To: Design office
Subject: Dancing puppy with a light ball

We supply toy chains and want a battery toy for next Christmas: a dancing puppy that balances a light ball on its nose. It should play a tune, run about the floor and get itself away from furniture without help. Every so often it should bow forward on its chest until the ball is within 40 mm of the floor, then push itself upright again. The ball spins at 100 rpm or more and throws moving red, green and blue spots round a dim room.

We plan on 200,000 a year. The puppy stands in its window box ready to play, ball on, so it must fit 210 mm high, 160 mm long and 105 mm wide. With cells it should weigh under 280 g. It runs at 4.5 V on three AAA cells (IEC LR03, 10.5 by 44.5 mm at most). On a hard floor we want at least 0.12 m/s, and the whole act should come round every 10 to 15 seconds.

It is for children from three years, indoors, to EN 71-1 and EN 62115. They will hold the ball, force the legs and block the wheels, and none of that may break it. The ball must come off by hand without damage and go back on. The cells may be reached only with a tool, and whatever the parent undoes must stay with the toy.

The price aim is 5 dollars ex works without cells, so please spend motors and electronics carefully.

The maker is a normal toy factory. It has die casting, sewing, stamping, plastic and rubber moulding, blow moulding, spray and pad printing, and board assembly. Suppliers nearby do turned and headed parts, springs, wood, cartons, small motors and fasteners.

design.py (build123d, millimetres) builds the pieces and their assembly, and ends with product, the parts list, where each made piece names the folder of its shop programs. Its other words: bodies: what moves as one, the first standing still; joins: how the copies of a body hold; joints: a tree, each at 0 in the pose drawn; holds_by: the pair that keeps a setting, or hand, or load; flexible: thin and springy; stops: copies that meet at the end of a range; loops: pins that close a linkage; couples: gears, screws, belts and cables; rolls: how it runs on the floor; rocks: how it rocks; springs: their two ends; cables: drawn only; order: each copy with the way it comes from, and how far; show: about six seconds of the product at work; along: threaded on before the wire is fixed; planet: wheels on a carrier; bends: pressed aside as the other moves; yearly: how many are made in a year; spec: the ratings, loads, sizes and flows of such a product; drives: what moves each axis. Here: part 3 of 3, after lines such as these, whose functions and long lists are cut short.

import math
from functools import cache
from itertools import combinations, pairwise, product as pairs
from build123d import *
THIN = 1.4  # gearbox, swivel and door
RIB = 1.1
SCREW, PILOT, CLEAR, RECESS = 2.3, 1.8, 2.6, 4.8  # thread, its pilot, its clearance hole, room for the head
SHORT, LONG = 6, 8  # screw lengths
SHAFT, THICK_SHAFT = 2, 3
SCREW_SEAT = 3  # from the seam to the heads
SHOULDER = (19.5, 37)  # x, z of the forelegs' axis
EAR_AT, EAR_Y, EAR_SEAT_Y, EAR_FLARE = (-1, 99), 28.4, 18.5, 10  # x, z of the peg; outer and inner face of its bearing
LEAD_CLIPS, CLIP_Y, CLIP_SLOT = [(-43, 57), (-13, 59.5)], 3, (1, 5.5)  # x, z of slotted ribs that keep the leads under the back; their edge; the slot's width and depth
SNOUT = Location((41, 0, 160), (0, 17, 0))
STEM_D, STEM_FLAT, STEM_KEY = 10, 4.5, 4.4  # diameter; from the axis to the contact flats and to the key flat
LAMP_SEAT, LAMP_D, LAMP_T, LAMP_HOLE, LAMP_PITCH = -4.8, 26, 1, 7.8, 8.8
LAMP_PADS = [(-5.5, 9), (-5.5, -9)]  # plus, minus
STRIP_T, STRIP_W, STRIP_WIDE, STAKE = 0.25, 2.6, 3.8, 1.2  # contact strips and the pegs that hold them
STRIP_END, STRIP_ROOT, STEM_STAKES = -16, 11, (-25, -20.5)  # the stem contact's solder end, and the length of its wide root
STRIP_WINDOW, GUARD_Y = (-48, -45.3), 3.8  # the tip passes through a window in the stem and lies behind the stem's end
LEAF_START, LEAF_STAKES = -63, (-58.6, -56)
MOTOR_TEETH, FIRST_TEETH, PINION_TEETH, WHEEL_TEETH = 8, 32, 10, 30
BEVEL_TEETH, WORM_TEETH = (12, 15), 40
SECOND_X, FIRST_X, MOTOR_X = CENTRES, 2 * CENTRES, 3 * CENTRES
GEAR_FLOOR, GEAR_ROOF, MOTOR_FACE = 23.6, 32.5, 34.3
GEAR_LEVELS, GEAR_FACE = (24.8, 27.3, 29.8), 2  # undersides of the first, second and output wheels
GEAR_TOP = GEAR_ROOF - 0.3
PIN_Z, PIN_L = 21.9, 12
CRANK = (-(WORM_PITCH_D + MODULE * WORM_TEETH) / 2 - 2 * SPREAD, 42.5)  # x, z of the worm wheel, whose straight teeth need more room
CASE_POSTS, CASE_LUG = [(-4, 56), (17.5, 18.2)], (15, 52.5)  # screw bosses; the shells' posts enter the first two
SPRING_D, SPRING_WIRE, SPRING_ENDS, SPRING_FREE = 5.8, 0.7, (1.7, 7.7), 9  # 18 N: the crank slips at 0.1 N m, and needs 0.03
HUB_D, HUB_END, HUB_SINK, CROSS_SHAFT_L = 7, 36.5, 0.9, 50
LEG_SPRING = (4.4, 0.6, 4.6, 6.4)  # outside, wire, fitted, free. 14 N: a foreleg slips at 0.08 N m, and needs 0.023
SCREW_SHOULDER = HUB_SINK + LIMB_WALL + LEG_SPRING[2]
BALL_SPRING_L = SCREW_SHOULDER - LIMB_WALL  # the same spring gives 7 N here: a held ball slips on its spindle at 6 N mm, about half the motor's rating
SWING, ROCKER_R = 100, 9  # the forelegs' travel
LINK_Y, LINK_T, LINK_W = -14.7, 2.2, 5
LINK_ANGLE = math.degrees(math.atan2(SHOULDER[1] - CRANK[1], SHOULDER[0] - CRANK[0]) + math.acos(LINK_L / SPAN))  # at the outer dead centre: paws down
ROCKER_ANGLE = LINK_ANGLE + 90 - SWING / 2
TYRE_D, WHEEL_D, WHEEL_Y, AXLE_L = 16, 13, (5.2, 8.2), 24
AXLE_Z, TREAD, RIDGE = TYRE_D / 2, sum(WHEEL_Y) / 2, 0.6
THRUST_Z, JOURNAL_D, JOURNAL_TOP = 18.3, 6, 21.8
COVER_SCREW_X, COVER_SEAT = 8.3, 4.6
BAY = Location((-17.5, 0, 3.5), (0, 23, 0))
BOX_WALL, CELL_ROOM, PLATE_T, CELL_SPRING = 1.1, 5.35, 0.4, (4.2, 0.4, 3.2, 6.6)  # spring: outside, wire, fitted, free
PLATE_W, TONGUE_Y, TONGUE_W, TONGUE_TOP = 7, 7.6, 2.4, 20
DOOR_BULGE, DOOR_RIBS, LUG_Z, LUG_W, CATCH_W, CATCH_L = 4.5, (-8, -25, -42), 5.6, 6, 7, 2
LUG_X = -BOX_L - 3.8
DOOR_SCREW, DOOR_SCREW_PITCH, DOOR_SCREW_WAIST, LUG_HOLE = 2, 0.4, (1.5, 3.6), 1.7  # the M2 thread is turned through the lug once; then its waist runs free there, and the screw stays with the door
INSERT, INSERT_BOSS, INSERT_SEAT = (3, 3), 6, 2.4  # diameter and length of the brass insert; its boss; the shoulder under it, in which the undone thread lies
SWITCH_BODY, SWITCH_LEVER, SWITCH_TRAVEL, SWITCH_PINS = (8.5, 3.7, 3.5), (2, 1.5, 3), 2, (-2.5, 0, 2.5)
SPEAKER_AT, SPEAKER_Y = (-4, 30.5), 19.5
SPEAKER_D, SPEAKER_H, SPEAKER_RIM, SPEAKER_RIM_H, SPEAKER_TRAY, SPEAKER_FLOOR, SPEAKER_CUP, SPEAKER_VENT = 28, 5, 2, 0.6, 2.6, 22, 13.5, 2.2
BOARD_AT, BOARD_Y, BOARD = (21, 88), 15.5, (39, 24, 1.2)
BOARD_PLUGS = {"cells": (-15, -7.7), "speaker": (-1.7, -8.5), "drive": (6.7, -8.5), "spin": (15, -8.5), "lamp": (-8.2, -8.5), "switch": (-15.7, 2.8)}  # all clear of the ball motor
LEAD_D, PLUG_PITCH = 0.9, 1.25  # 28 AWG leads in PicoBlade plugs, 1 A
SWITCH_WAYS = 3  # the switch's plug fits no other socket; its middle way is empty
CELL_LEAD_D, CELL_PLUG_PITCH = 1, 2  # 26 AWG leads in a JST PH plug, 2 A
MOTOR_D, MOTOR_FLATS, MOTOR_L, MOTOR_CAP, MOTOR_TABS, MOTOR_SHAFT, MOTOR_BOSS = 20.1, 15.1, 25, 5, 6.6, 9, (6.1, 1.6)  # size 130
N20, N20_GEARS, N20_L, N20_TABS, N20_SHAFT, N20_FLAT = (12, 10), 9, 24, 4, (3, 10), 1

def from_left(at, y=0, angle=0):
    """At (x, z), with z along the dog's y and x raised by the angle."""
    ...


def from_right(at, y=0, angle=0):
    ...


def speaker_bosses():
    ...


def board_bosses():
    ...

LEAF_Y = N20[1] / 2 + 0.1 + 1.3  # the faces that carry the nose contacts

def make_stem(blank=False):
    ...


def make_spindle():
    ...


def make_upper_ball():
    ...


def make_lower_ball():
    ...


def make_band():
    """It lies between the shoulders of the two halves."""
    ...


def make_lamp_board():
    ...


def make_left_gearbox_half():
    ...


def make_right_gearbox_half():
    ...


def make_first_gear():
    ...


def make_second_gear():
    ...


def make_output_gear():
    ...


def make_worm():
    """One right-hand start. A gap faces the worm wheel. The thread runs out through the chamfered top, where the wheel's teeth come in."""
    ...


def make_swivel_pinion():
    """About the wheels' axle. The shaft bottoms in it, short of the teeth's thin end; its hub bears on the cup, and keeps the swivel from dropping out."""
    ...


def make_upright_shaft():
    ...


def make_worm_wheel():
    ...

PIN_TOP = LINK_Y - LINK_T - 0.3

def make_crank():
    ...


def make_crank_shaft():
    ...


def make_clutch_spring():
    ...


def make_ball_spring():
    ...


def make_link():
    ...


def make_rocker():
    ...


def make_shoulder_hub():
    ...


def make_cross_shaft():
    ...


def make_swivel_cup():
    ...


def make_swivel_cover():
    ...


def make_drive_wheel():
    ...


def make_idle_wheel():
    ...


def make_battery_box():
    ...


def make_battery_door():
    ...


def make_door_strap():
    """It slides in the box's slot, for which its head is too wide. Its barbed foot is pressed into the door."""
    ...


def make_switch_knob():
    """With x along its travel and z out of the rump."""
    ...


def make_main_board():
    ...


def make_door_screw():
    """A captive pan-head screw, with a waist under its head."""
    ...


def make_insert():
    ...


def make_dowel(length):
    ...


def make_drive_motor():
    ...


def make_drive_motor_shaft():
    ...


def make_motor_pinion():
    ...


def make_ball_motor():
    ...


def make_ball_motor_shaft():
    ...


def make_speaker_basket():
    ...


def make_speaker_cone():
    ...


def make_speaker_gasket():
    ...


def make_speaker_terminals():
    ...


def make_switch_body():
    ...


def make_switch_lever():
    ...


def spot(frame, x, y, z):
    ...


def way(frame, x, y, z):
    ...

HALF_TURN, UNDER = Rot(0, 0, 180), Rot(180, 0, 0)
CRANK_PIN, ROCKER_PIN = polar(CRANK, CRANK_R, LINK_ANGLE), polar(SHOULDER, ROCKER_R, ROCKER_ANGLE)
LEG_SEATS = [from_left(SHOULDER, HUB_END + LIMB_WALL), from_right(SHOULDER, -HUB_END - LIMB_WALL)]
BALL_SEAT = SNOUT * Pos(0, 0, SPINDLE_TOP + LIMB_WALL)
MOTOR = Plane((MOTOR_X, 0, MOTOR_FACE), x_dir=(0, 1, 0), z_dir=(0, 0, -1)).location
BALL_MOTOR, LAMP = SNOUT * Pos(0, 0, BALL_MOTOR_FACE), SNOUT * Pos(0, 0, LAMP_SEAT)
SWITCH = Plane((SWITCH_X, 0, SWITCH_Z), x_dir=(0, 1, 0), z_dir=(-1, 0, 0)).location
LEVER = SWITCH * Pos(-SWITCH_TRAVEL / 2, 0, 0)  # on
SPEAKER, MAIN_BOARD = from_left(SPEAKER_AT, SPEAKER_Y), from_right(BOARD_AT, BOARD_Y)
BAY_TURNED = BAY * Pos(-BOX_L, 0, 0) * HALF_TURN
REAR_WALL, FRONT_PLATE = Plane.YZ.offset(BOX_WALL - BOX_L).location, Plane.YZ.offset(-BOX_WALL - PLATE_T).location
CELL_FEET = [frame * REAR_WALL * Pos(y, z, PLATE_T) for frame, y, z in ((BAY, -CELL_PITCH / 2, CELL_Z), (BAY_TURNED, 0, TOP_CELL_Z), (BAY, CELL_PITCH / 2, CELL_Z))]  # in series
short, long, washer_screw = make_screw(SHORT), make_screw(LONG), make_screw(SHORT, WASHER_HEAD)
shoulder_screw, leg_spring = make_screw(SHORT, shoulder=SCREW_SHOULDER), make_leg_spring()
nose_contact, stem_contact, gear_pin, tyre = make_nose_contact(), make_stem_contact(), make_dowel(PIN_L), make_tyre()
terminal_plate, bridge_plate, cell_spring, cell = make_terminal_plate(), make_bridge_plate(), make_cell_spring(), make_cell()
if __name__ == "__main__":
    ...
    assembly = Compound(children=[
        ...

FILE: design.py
        BALL_MOTOR * make_ball_motor(),  # Ball motor-1
        BALL_MOTOR * make_ball_motor_shaft(),  # Ball motor shaft-1
        SNOUT * make_stem(),  # Stem-1
        *[place * stem_contact for place in (SNOUT, SNOUT * HALF_TURN)],  # Stem contact
        SNOUT * make_spindle(),  # Spindle-1
        LAMP * make_lamp_board(),  # Lamp board-1
        LAMP * Pos(LAMP_PITCH, 0, LAMP_T) * short,  # Lamp board screw-1
        SNOUT * make_lower_ball(),  # Lower ball half-1
        SNOUT * make_upper_ball(),  # Upper ball half-1
        SNOUT * make_band(),  # Band-1
        BALL_SEAT * make_ball_spring(),  # Ball spring-1
        BALL_SEAT * Pos(0, 0, BALL_SPRING_L) * shoulder_screw,  # Pole screw-1
        make_left_gearbox_half(),  # Left gearbox half-1
        make_right_gearbox_half(),  # Right gearbox half-1
        *[from_right(at, -SCREW_SEAT) * long for at in (*CASE_POSTS, CASE_LUG)],  # Gearbox screw
        MOTOR * make_drive_motor(),  # Drive motor-1
        MOTOR * make_drive_motor_shaft(),  # Drive motor shaft-1
        Pos(MOTOR_X, 0, 0) * make_motor_pinion(),  # Motor pinion-1
        Pos(FIRST_X, 0, 0) * make_first_gear(),  # First gear-1
        Pos(SECOND_X, 0, 0) * make_second_gear(),  # Second gear-1
        *[Pos(x, 0, PIN_Z) * gear_pin for x in (FIRST_X, SECOND_X)],  # Gear pin
        make_output_gear(),  # Output gear-1
        make_worm(),  # Worm-1
        make_upright_shaft(),  # Upright shaft-1
        Pos(0, 0, AXLE_Z) * make_swivel_pinion(),  # Swivel pinion-1
        make_swivel_cup(),  # Swivel cup-1
        make_swivel_cover(),  # Swivel cover-1
        *[Pos(side * COVER_SCREW_X, 0, COVER_SEAT) * UNDER * short for side in (1, -1)],  # Cover screw
        from_left((0, AXLE_Z), -AXLE_L / 2) * make_dowel(AXLE_L),  # Axle-1
        from_right((0, AXLE_Z), 0, 90) * make_drive_wheel(),  # Drive wheel-1
        from_left((0, AXLE_Z)) * make_idle_wheel(),  # Idle wheel-1
        *[place((0, AXLE_Z)) * tyre for place in (from_right, from_left)],  # Tyre
        from_left(CRANK) * make_worm_wheel(),  # Worm wheel-1
        from_left(CRANK) * make_crank_shaft(),  # Crank shaft-1
        from_left(CRANK, SPRING_ENDS[0]) * make_clutch_spring(),  # Clutch spring-1
        from_left(CRANK, 0, LINK_ANGLE) * make_crank(),  # Crank-1
        from_right(CRANK_PIN, PIN_TOP) * washer_screw,  # Crank screw-1
        from_left(CRANK_PIN, 0, LINK_ANGLE) * make_link(),  # Link-1
        from_left(SHOULDER, 0, ROCKER_ANGLE) * make_rocker(),  # Rocker-1
        from_left(SHOULDER, -CROSS_SHAFT_L / 2, 90) * make_cross_shaft(),  # Cross shaft-1
        from_left(SHOULDER, 0, 90) * make_shoulder_hub(),  # Shoulder hub-1
        BAY * make_battery_box(),  # Battery box-1
        BAY * make_battery_door(),  # Battery door-1
        BAY * make_door_strap(),  # Door strap-1
        BAY * Pos(LUG_X, 0, LUG_Z + THIN + INSERT_SEAT) * UNDER * make_insert(),  # Door insert-1
        BAY * Pos(LUG_X, 0, LUG_Z) * UNDER * make_door_screw(),  # Door screw-1
        *[frame * FRONT_PLATE * terminal_plate for frame in (BAY, BAY_TURNED)],  # Terminal plate
        *[frame * REAR_WALL * bridge_plate for frame in (BAY, BAY_TURNED)],  # Bridge plate
        *[foot * cell_spring for foot in CELL_FEET],  # Cell spring
        *[foot * Pos(0, 0, CELL_SPRING[2]) * cell for foot in CELL_FEET],  # Cell
        SWITCH * make_switch_body(),  # Switch-1
        LEVER * make_switch_lever(),  # Switch lever-1
        LEVER * Pos(0, 0, SWITCH_BODY[2] + 0.1) * make_switch_knob(),  # Switch knob-1
        SPEAKER * make_speaker_basket(),  # Speaker basket-1
        SPEAKER * make_speaker_cone(),  # Speaker cone-1
        SPEAKER * make_speaker_gasket(),  # Speaker gasket-1
        SPEAKER * make_speaker_terminals(),  # Speaker terminals-1
        *[from_right(at, SPEAKER_Y - RIB) * washer_screw for at in speaker_bosses()],  # Speaker screw
        MAIN_BOARD * make_main_board(),  # Main board-1
        *[from_right(at, BOARD_Y - BOARD[2]) * short for at in board_bosses()],  # Board screw
    ])


# ---- The product
def made(name, material, finish, **more):
    return {name: {"folder": name.lower().replace(" ", "_"), "material": material, "finish": finish, **more}}


def put(copies, side=None, travel=None, **more):
    return {"put": copies.split(", "), **({"from": side, "travel": travel} if side else {}), **more}


def group(name, *steps):
    return {"group": name, "steps": list(steps)}


def hinge(name, on, at, axis, **more):
    return {"name": name, "type": "hinge", "on": on, "moves": name, "at": at, "axis": axis, **more}


def seated(copy, body, foot, length):
    return {"copy": copy, "from": [body, spot(foot, 0, 0, 0)], "to": [body, spot(foot, 0, 0, length)]}


def lead(colour, start, end, *points, d=LEAD_D):
    """An insulated lead from one terminal through points to another. A terminal is a place and the way the lead leaves it."""
    places = [Vector(p) for p in (start[0], *points, end[0])]
    headings = [Vector(start[1]), *(b - a for a, b in zip(places, places[2:])), -Vector(end[1])]
    return {"d": d, "finish": f"{colour} plastic", "through": [["frame", p, heading.normalized()] for p, heading in zip(places, headings)]}


def plug(name, pin):
    """A pin of one of the main board's plugs; pin 1 is the plus."""
    (x, y), pitch = BOARD_PLUGS[name], CELL_PLUG_PITCH if name == "cells" else PLUG_PITCH
    middle = (1 + (SWITCH_WAYS if name == "switch" else 2)) / 2
    return spot(MAIN_BOARD, x + (pin - middle) * pitch, y, BOARD[2]), way(MAIN_BOARD, 0, 0, 1)


def clipped(clip, place):
    """The way through a clip's slot; place 0 is the deepest."""
    (x, z), y = LEAD_CLIPS[clip], CLIP_Y + CLIP_SLOT[1] - (place + 0.5) * (CELL_LEAD_D + 0.1)
    return [(x + step, y, z) for step in (-2.5, 0, 2.5)]


def tongue(frame, *leaving):
    """The tip of a terminal plate."""
    return spot(frame * FRONT_PLATE, TONGUE_Y, TONGUE_TOP, PLATE_T / 2), leaving


def switch_pin(k):
    return spot(SWITCH, SWITCH_PINS[k], -0.2, -2.4), way(SWITCH, 0, -1, -0.5)


def tab(motor, x, length):
    """A motor's solder tab."""
    return spot(motor, x, 0, -length - 3), way(motor, 0, 0, -1)


def speaker_pad(side):
    return spot(SPEAKER, side * SPEAKER_CUP * 0.1, -(SPEAKER_FLOOR + SPEAKER_CUP) / 4, -SPEAKER_TRAY - 1.5), way(SPEAKER, 0, -3, -1)


def nose_tab(frame):
    return spot(frame, 0, LEAF_Y + STRIP_T / 2, LEAF_START), way(frame, 0, 0, -1)


def lamp_lead(colour, frame, pad):
    """From a stem contact up to its pad under the lamp board."""
    start = spot(frame, 0, STEM_FLAT + STRIP_T + LEAD_D / 2, STRIP_END - 1.5), way(frame, 0, 0.2, 1)
    return lead(colour, start, (spot(LAMP, *pad, 0), way(LAMP, 0, 0, -1)))


def tucked(copy, frame):
    """A stem contact's tip goes behind the stem's end first; then it is laid down on its pegs."""
    return put(copy, path=[way(frame, 0, 0.08, 1.3), way(frame, 0, 4, 0)], turn={"at": spot(frame, 0, GUARD_Y, STRIP_WINDOW[0]), "axis": way(frame, -1, 0, 0), "angle": 4})


WHITE, BLACK, RED, NATURAL = "white plastic", "black plastic", "#d0201e plastic", "#ece8dc plastic"
POM, STEEL = "acetal (POM)", "cold-heading steel C10C"
SHORT_SCREW, LONG_SCREW = {"bought": f"TAPPING {SCREW}x{SHORT}"}, {"bought": f"TAPPING {SCREW}x{LONG}"}
WASHER_SCREW = {"bought": f"washer-head tapping screw {SCREW} x {SHORT}", "material": "steel", "finish": "zinc steel", "grams": 0.45,
                "threads": [{"male": True, "d": SCREW, "pitch": -1.035, "from": [0, 0, 0], "to": [0, 0, -SHORT]}]}
SHOULDER_SCREW = {"bought": f"shoulder tapping screw {SCREW} x {SHORT}, shoulder {THICK_SHAFT} x {SCREW_SHOULDER:g}", "material": "steel", "finish": "zinc steel", "grams": 0.7,
                  "threads": [{"male": True, "d": SCREW, "pitch": -1.035, "from": [0, 0, -SCREW_SHOULDER], "to": [0, 0, -SCREW_SHOULDER - SHORT]}]}
CAPTIVE_SCREW = {"bought": f"captive pan-head screw M{DOOR_SCREW} x {SHORT}, waisted", "material": "steel", "finish": "zinc steel", "grams": 0.25,
                 "threads": [{"male": True, "d": DOOR_SCREW, "pitch": DOOR_SCREW_PITCH, "from": [0, 0, -DOOR_SCREW_WAIST[1]], "to": [0, 0, -SHORT]}]}
DRIVE_MOTOR = {"bought": "small brushed DC motor 130, 6 V, 12500 rpm", "material": "steel", "finish": "zinc steel"}
GEAR_MOTOR = {"bought": "micro metal gear motor N20, 6 V, 200 rpm", "material": "steel", "finish": "zinc steel"}
LOUDSPEAKER = {"bought": "small loudspeaker 28 x 5, 32 ohm, 0.25 W"}
SLIDE_SWITCH = {"bought": "slide switch SPDT 0.5 A, 8.5 x 3.7, 2 mm travel, lever 3", "material": "PA6", "finish": BLACK}
LEFT, RIGHT, ABOVE, BELOW = (0, 1, 0), (0, -1, 0), (0, 0, 1), (0, 0, -1)
OUT_OF_NOSE, INTO_NOSE, OUT_OF_BAY = way(SNOUT, 0, 0, 1), way(SNOUT, 0, 0, -1), way(BAY, 0, 0, -1)
BELLY_CENTRE = (-3.5, 0, 49)  # belly and chest are one runner, on which the dog rolls forward as its forepaws lift
HANDSTAND = {30: 0, 60: 16, 90: 31, 150: 58, 180: 64, 210: 56, 270: 25, 330: 2, 360: 0}  # the crank's angle: the dog's pitch
on_y = lambda at, y=0: (at[0], y, at[1])

product = {
    "name": "Dancing puppy toy with light ball",
    "yearly": 200000,
    "pieces": {
        **made("Left shell", "ABS", WHITE), **made("Right shell", "ABS", WHITE),
        **made("Left foreleg", "ABS", WHITE), **made("Right foreleg", "ABS", WHITE),
        **made("Left ear", "ABS", BLACK), **made("Right ear", "ABS", BLACK), **made("Tail", "ABS", BLACK),
        **made("Left collar", "ABS", RED), **made("Right collar", "ABS", RED), **made("Switch knob", "ABS", RED),
        **made("Nose", "ABS", BLACK, set=True), **made("Stem", "ABS", WHITE, set=True), **made("Spindle", POM, "#e8dc9a plastic"),
        **made("Nose contact", "phosphor bronze", "phosphor bronze", flexible=True), **made("Stem contact", "phosphor bronze", "phosphor bronze"),
        **made("Lower ball half", "PC", "clear"), **made("Upper ball half", "PC", "clear"), **made("Band", "ABS", "#1e9be6 plastic"),
        **made("Left gearbox half", "ABS", BLACK), **made("Right gearbox half", "ABS", BLACK),
        **made("First gear", "PA6", NATURAL), **made("Second gear", POM, NATURAL), **made("Output gear", "PA6", NATURAL),
        **made("Worm", POM, NATURAL), **made("Worm wheel", "PA6", NATURAL), **made("Swivel pinion", POM, NATURAL),
        **made("Crank", POM, NATURAL), **made("Link", "PA6", NATURAL), **made("Rocker", POM, NATURAL), **made("Shoulder hub", POM, NATURAL),
        **made("Upright shaft", STEEL, "steel"), **made("Crank shaft", STEEL, "steel"), **made("Cross shaft", STEEL, "steel"), **made("Ear axle", STEEL, "steel"),
        **made("Clutch spring", "spring steel", "steel"), **made("Leg spring", "spring steel", "steel"), **made("Ball spring", "spring steel", "steel"), **made("Cell spring", "spring steel", "nickel"),
        **made("Swivel cup", "ABS", WHITE), **made("Swivel cover", "ABS", WHITE),
        **made("Drive wheel", "PA6", NATURAL), **made("Idle wheel", "PA6", NATURAL), **made("Tyre", "TPE", "grey rubber"),
        **made("Battery box", "ABS", BLACK), **made("Battery door", "ABS", WHITE), **made("Door strap", "PA6", NATURAL, flexible=True),
        **made("Terminal plate", "steel DC01", "nickel"), **made("Bridge plate", "steel DC01", "nickel"),
        **made("Main board", "FR4", "green"), **made("Lamp board", "FR4", "#e3d27a plastic"),
        **dict.fromkeys(("Shell screw", "Gearbox screw"), LONG_SCREW),
        **dict.fromkeys(("Foreleg screw", "Pole screw"), SHOULDER_SCREW),
        "Door screw": CAPTIVE_SCREW,
        "Door insert": {"bought": f"INSERT M{DOOR_SCREW}x{INSERT[1]}"},
        **dict.fromkeys(("Cover screw", "Box screw", "Board screw", "Lamp board screw"), SHORT_SCREW),
        **dict.fromkeys(("Speaker screw", "Crank screw"), WASHER_SCREW),
        "Gear pin": {"bought": f"ISO2338 {SHAFT}x{PIN_L}"},
        "Axle": {"bought": f"ISO2338 {SHAFT}x{AXLE_L}"},
        "Cell": {"bought": "CELL AAA"},
        "Drive motor": {**DRIVE_MOTOR, "grams": 16.6},
        "Drive motor shaft": {**DRIVE_MOTOR, "grams": 0.3},
        "Motor pinion": {"bought": "brass motor pinion, module 0.5, 8 teeth, for a 2 mm shaft", "material": "brass", "finish": "brass", "grams": 0.35},
        "Ball motor": {**GEAR_MOTOR, "grams": 8.5},
        "Ball motor shaft": {**GEAR_MOTOR, "grams": 1.5},
        "Speaker basket": {**LOUDSPEAKER, "material": "zinc steel", "finish": "zinc steel", "grams": 5.2},
        "Speaker cone": {**LOUDSPEAKER, "material": "paper or polyester film", "finish": "black", "grams": 0.16, "flexible": True},
        "Speaker gasket": {**LOUDSPEAKER, "material": "grey board", "finish": "grey", "grams": 0.08},
        "Speaker terminals": {**LOUDSPEAKER, "material": "epoxy board with solder pads", "finish": "green", "grams": 0.03},
        "Switch": {**SLIDE_SWITCH, "grams": 0.3},
        "Switch lever": {**SLIDE_SWITCH, "grams": 0.05},
    },
    "bodies": {
        "frame": ["Left shell-1", "Right shell-1"],
        "swivel": ["Swivel cup-1", "Swivel cover-1", "Cover screw-1", "Cover screw-2", "Axle-1"],
        "drive wheel": ["Drive wheel-1", "Tyre-1"],
        "idle wheel": ["Idle wheel-1", "Tyre-2"],
        "upright": ["Upright shaft-1", "Output gear-1", "Worm-1", "Swivel pinion-1"],
        "second gear": ["Second gear-1", "Gear pin-2"],
        "first gear": ["First gear-1", "Gear pin-1"],
        "rotor": ["Drive motor shaft-1", "Motor pinion-1"],
        "crank": ["Crank-1", "Crank shaft-1", "Worm wheel-1", "Clutch spring-1", "Crank screw-1"],
        "link": ["Link-1"],
        "forelegs": ["Rocker-1", "Cross shaft-1", "Shoulder hub-1", "Left foreleg-1", "Right foreleg-1", "Leg spring-1", "Leg spring-2", "Foreleg screw-1", "Foreleg screw-2"],
        "ball": ["Ball motor shaft-1", "Spindle-1", "Upper ball half-1", "Lower ball half-1", "Band-1", "Ball spring-1", "Pole screw-1"],
        "ears": ["Left ear-1", "Right ear-1", "Ear axle-1"],
        "switch": ["Switch lever-1", "Switch knob-1"],
    },
    "joins": [
        *[[piece, "Upright shaft-1", "press"] for piece in ("Output gear-1", "Worm-1", "Swivel pinion-1")],
        *[[piece, "Cross shaft-1", "press"] for piece in ("Rocker-1", "Shoulder hub-1")],
        *[[piece, "Ear axle-1", "press"] for piece in ("Left ear-1", "Right ear-1")],
        ["Crank-1", "Crank shaft-1", "press"], ["Motor pinion-1", "Drive motor shaft-1", "press"],
        ["Tyre-1", "Drive wheel-1", "press"], ["Tyre-2", "Idle wheel-1", "press"],
        ["First gear-1", "Gear pin-1", "press"], ["Second gear-1", "Gear pin-2", "press"],
        ["Door insert-1", "Battery box-1", "press"],  # set hot
        ["Door strap-1", "Battery door-1", "press"],
        ["Left collar-1", "Left shell-1", "glue"], ["Right collar-1", "Right shell-1", "glue"],  # solvent cement all along the groove, and on the pegs
        ["Stem-1", "Nose-1", "snap"], ["Lower ball half-1", "Upper ball half-1", "glue"],  # solvent cement round the spigot
        ["Band-1", "Upper ball half-1", "press"], ["Switch knob-1", "Switch lever-1", "press"],  # light fits against rattle: the ball's shoulders and the shells' slot keep them in
        *[[piece, f"{piece[:-2]} contact-{k}", "stake"] for piece in ("Nose-1", "Stem-1") for k in (1, 2)],
        *[[f"{plate} plate-{k}", "Battery box-1", "press"] for plate in ("Terminal", "Bridge") for k in (1, 2)],
        *[[f"Cell spring-{k}", plate, "solder"] for k, plate in enumerate(("Terminal plate-2", "Bridge plate-2", "Bridge plate-1"), 1)],
    ],
    "joints": [
        hinge("upright", "frame", (0, 0, GEAR_TOP), ABOVE),
        # A differential: the upright shaft turns the wheel, or takes the swivel along when the wheel is stopped. The swivel runs in the gearbox, round that shaft
        hinge("swivel", "upright", (0, 0, THRUST_Z), ABOVE),
        hinge("drive wheel", "swivel", (0, -WHEEL_Y[0], AXLE_Z), LEFT),
        hinge("idle wheel", "swivel", (0, WHEEL_Y[0], AXLE_Z), LEFT),
        hinge("second gear", "frame", (SECOND_X, 0, GEAR_LEVELS[1]), ABOVE),
        hinge("first gear", "frame", (FIRST_X, 0, GEAR_LEVELS[0]), ABOVE),
        hinge("rotor", "frame", (MOTOR_X, 0, MOTOR_FACE), ABOVE),
        hinge("crank", "frame", on_y(CRANK), LEFT),
        hinge("link", "crank", on_y(CRANK_PIN, LINK_Y), LEFT),
        hinge("forelegs", "frame", on_y(SHOULDER), RIGHT, range=[0, SWING]),
        hinge("ball", "frame", spot(SNOUT, 0, 0, 0), OUT_OF_NOSE),
        hinge("ears", "frame", on_y(EAR_AT), LEFT, slack=True),
        {"name": "switch", "type": "slide", "on": "frame", "moves": "switch", "at": spot(LEVER, 0, 0, SWITCH_BODY[2]), "axis": LEFT, "range": [0, SWITCH_TRAVEL], "holds_by": ["Switch-1", "Switch lever-1"]},
    ],
    "stops": [{"joint": "switch", "at": at, "between": ["Switch lever-1", "Switch-1"]} for at in (0, SWITCH_TRAVEL)],
    "loops": [{"between": ["link", "forelegs"], "at": on_y(ROCKER_PIN, LINK_Y), "axis": LEFT}],
    "couples": [
        {"follows": "swivel", "drive": "drive wheel", "ratio": -BEVEL_TEETH[1] / BEVEL_TEETH[0], "between": ["Swivel pinion-1", "Drive wheel-1"], "planet": True},
        {"follows": "second gear", "drive": "upright", "ratio": -WHEEL_TEETH / PINION_TEETH, "between": ["Second gear-1", "Output gear-1"]},
        {"follows": "first gear", "drive": "second gear", "ratio": -WHEEL_TEETH / PINION_TEETH, "between": ["First gear-1", "Second gear-1"]},
        {"follows": "rotor", "drive": "first gear", "ratio": -FIRST_TEETH / MOTOR_TEETH, "between": ["Motor pinion-1", "First gear-1"]},
        {"follows": "crank", "drive": "upright", "ratio": 1 / WORM_TEETH, "between": ["Worm wheel-1", "Worm-1"]},
    ],

    "drives": [  # at 4.5 V: a cycle of 11.5 s, 3 s of it on the wheels at 0.14 m/s and the rest in the handstand; the ball at 130 rpm
        {"joint": "upright", "by": ["Drive motor-1", "Drive motor shaft-1"], "rated": 0.018, "peak": 0.07, "speed": 1250},
        {"joint": "ball", "by": ["Ball motor-1", "Ball motor shaft-1"], "rated": 0.011, "peak": 0.045, "speed": 780},
    ],
    # It is no free rocker: the forepaws prop it and set the pitch, and for the first 25 degrees it pivots on its wheels and the swivel's rim
    "rocks": {"axis": LEFT, "centre": BELLY_CENTRE, "range": [0, max(HANDSTAND.values())]},
    "rolls": {"along": [1, 0, 0], "wheels": [["drive wheel", "Tyre-1"], ["idle wheel", "Tyre-2"]], "driven_by": "drive wheel"},
    "springs": [
        *[seated(f"Cell spring-{k}", "frame", foot, CELL_SPRING[2]) for k, foot in enumerate(CELL_FEET, 1)],
        *[seated(f"Leg spring-{k}", "forelegs", seat, LEG_SPRING[2]) for k, seat in enumerate(LEG_SEATS, 1)],
        seated("Ball spring-1", "ball", BALL_SEAT, BALL_SPRING_L),
        seated("Clutch spring-1", "crank", from_left(CRANK, SPRING_ENDS[0]), SPRING_ENDS[1] - SPRING_ENDS[0]),
    ],
    "bends": [[f"Nose contact-{k}", f"Stem contact-{k}"] for k in (1, 2)],
    # Cells plug J1 (2 A): reverse protection Q4, resettable fuse F1 (holds 0.75 A, trips at 1.5 A), and the 4 A MOSFET Q5 in the plus rail.
    # The slide switch, on the three-way plug J6, works the gate of Q5 (0.5 mA) and so stops everything. No encoder, brake or sensor.
    # The controller U1 is flashed through the test pads; it starts both motors and plays the tune.
    # Drive motor (0.28 A, stall 0.75 A): MOSFET Q1, plug J3. Ball motor (0.06 A, 0.11 A with the ball held, stall 0.45 A): MOSFET Q2, plug J4.
    # Speaker (0.08 A): transistor Q3, plug J2. Lamps (0.05 A): plug J5, nose contacts, stem contacts, lamp board. All leads
    "cables": [
        lead("red", tongue(BAY, 0, 1, 2), plug("cells", 1), (-13, 10.5, 27), (-21, 12, 30), (-28, 11, 40), (-26, 8.5, 54), *clipped(1, 0), (-4, 7, 61.3), (3, 6, 66), (4.5, 2.5, 74), (5, 3, 79), (5, 6.3, 80.3), d=CELL_LEAD_D),
        lead("black", tongue(BAY_TURNED, 1, 0, 2), plug("cells", 2), (-50.5, -5, 46), (-48.5, 3.5, 52.5), *clipped(0, 0), (-34.5, 7, 56), (-24, 6.9, 58), *clipped(1, 1), (-4, 5.8, 61.3), (4.5, 5, 66), (6.5, 2.5, 74), (7, 3, 79), (7, 6.3, 80.3), d=CELL_LEAD_D),
        lead("yellow", switch_pin(1), plug("switch", 1), (-53.5, -1, 47), (-50.5, 1.5, 53.5), *clipped(0, 1), (-34.5, 5.8, 56), (-24, 5.7, 58), *clipped(1, 2), (-4, 4.6, 61.3), (2, 3, 66), (3, 0.5, 76), (3.5, 2, 87), (4, 6, 90.8), (4, 8.8, 90.8)),
        lead("green", switch_pin(0), plug("switch", 3), (-54, -3, 47.5), (-50, 0, 54), *clipped(0, 2), (-34.5, 4.6, 56), (-24, 4.5, 58), *clipped(1, 3), (-4, 3.4, 61.3), (3, 1.8, 66), (4.5, 0, 76), (5.5, 2, 87), (6.5, 6, 90.8), (6.5, 8.8, 90.8)),
        lead("white", speaker_pad(1), plug("speaker", 1), (1, 13, 47), (8, 10, 57), (15, 4.5, 69), (18.2, 5, 76.5), (18.7, 8.5, 79.5)),
        lead("blue", speaker_pad(-1), plug("speaker", 2), (0.5, 11.5, 48), (9.5, 9, 57), (16.5, 4.5, 69.5), (19.7, 4.5, 76.5), (19.9, 8.5, 79.5)),
        lead("red", tab(MOTOR, MOTOR_TABS, MOTOR_L), plug("drive", 1), (28.5, 5.5, 70), (27.3, 5, 76.5), (27.1, 8.5, 79.5)),
        lead("black", tab(MOTOR, -MOTOR_TABS, MOTOR_L), plug("drive", 2), (29.5, -3.5, 72), (28.5, 3, 78.5), (28.3, 8.5, 79.5)),
        lead("red", tab(BALL_MOTOR, N20_TABS, N20_L), plug("spin", 1), (24.5, 0.5, 78.5), (33, 3, 79.5), (35.4, 8.5, 79.5)),
        lead("black", tab(BALL_MOTOR, -N20_TABS, N20_L), plug("spin", 2), (15, -1, 79), (22, -3, 76.5), (34, 1, 78), (36.6, 8.5, 79.5)),
        lead("red", nose_tab(SNOUT), plug("lamp", 1), (19.5, 7.5, 94), (12, 6.5, 91), (9.5, 4.5, 85), (11.5, 5, 80.5), (12.2, 8.5, 79.5)),
        lead("yellow", nose_tab(SNOUT * HALF_TURN), plug("lamp", 2), (19.5, -7, 94), (12, -5.5, 89), (10.5, 0, 82.5), (13, 4.5, 79.5), (13.4, 8.5, 79.5)),
        lamp_lead("red", SNOUT, LAMP_PADS[0]),
        lamp_lead("yellow", SNOUT * HALF_TURN, LAMP_PADS[1]),
    ],
    "order": [
        group("wheels", put("Drive wheel-1"), put("Tyre-1", RIGHT, 8), put("Axle-1", RIGHT, 26), group("idler", put("Idle wheel-1"), put("Tyre-2", LEFT, 8)), put("@idler", LEFT, 18)),
        group("upright",
              put("Upright shaft-1"), put("Output gear-1", BELOW, 25), put("Worm-1", ABOVE, 16), put("Swivel cup-1", BELOW, 14), put("Swivel pinion-1", BELOW, 15),
              put("@wheels", BELOW, 16), put("Swivel cover-1", BELOW, 10), put("Cover screw-1, Cover screw-2", BELOW, 10)),
        group("second", put("Second gear-1"), put("Gear pin-2", ABOVE, 14)),
        group("first", put("First gear-1"), put("Gear pin-1", ABOVE, 14)),
        group("motor", put("Drive motor-1, Drive motor shaft-1"), put("Motor pinion-1", BELOW, 6)),
        group("gearbox",  # the left half lies on its side; each gear rolls into mesh as it is lowered into its half bearings
              put("Left gearbox half-1"), put("@upright", RIGHT, 30), put("@second", RIGHT, 20), put("@first", RIGHT, 20), put("@motor", RIGHT, 22),
              put("Crank shaft-1", RIGHT, 30), put("Clutch spring-1", RIGHT, 25), put("Worm wheel-1", RIGHT, 20),
              put("Right gearbox half-1", RIGHT, 20), put("Gearbox screw-1, Gearbox screw-2, Gearbox screw-3", RIGHT, 18),
              put("Crank-1", RIGHT, 12), put("Link-1", RIGHT, 6), put("Crank screw-1", RIGHT, 8),
              group("rocker", put("Rocker-1"), put("Cross shaft-1", LEFT, 14)), put("@rocker", RIGHT, 45), put("Shoulder hub-1", LEFT, 12)),
        group("bay",
              put("Battery box-1"), put("Door insert-1", way(BAY, 0, 0, 1), 12),
              group("front bridge", put("Bridge plate-2"), put("Cell spring-2", way(BAY, -1, 0, 0), 5)), put("@front bridge", OUT_OF_BAY, 25),
              group("rear bridge", put("Bridge plate-1"), put("Cell spring-3", way(BAY, 1, 0, 0), 5)), put("@rear bridge", OUT_OF_BAY, 25),
              group("terminal", put("Terminal plate-2"), put("Cell spring-1", way(BAY, 1, 0, 0), 5)), put("@terminal", OUT_OF_BAY, 25), put("Terminal plate-1", OUT_OF_BAY, 25),
              put("Door strap-1", way(BAY, 0, 0, 1), 24)),
        group("nose", put("Nose-1"), put("Nose contact-1", LEFT, 6), put("Nose contact-2", RIGHT, 6), put("Ball motor-1, Ball motor shaft-1", INTO_NOSE, 22)),
        group("switch", put("Switch-1, Switch lever-1"), put("Switch knob-1", (-1, 0, 0), 6)),
        group("ear", put("Left ear-1"), put("Ear axle-1", RIGHT, 14)),
        group("ball",
              put("Stem-1"), tucked("Stem contact-1", SNOUT), tucked("Stem contact-2", SNOUT * HALF_TURN), put("Lamp board-1", OUT_OF_NOSE, 5), put("Lamp board screw-1", OUT_OF_NOSE, 9),
              put("Spindle-1", INTO_NOSE, 55), put("Lower ball half-1", INTO_NOSE, 55),
              group("dome", put("Upper ball half-1"), put("Band-1", INTO_NOSE, 7)), put("@dome", OUT_OF_NOSE, 10), put("Ball spring-1", OUT_OF_NOSE, 28), put("Pole screw-1", OUT_OF_NOSE, 36)),
        put("Left shell-1"),
        put("Speaker basket-1, Speaker cone-1, Speaker gasket-1, Speaker terminals-1", RIGHT, 25), put("Speaker screw-1, Speaker screw-2", RIGHT, 28), put("Main board-1", RIGHT, 20), put("Board screw-1, Board screw-2", RIGHT, 24),
        put("@gearbox", RIGHT, 42), put("@bay", RIGHT, 20), put("@nose", RIGHT, 16), put("@switch", RIGHT, 12), put("Tail-1", RIGHT, 10),
        put("Right shell-1", RIGHT, 42), put("Shell screw-1, Shell screw-2, Shell screw-3, Shell screw-4", RIGHT, 36), put("Box screw-1", RIGHT, 14),
        put("Left collar-1", LEFT, 30), put("Right collar-1", RIGHT, 30), put("@ear", LEFT, 64), put("Right ear-1", RIGHT, 14),
        put("Left foreleg-1", LEFT, 10), put("Right foreleg-1", RIGHT, 10), put("Leg spring-1", LEFT, 10), put("Leg spring-2", RIGHT, 10),
        put("Foreleg screw-1", LEFT, 18), put("Foreleg screw-2", RIGHT, 18),
        put("Cell-2", path=[way(BAY, 0.7, 0, 0), way(BAY, 0, 0, -28)]), put("Cell-1", OUT_OF_BAY, 18), put("Cell-3", OUT_OF_BAY, 18),
        put("Battery door-1", way(BAY, -0.7, 0, -0.7), 12, turn={"at": spot(BAY, 0.3, 0, THIN), "axis": LEFT, "angle": -25}), put("Door screw-1", OUT_OF_BAY, 14, lead=DOOR_SCREW_PITCH, at=spot(BAY, LUG_X, 0, LUG_Z)),
        put("@ball", OUT_OF_NOSE, 18),
    ],
    "show": [
        {"light": True, "seconds": 0.2},
        {"move": {"upright": 840, "drive wheel": 672, "ball": 360}, "seconds": 1, "steady": True},
        {"move": {"upright": 1200, "ball": 600}, "seconds": 0.7, "steady": True},
        *[{"move": {"upright": WORM_TEETH * angle, "rock": HANDSTAND[angle], "ears": -HANDSTAND[angle], "ball": 450 + 5 * angle}, "seconds": (angle - last) / 75, "steady": True}
          for last, angle in pairwise(HANDSTAND)],
    ],
    "spec": {"size": [None, None, 190], "grams": 240, "volts": 4.5},  # the mass with cells is an estimate
}
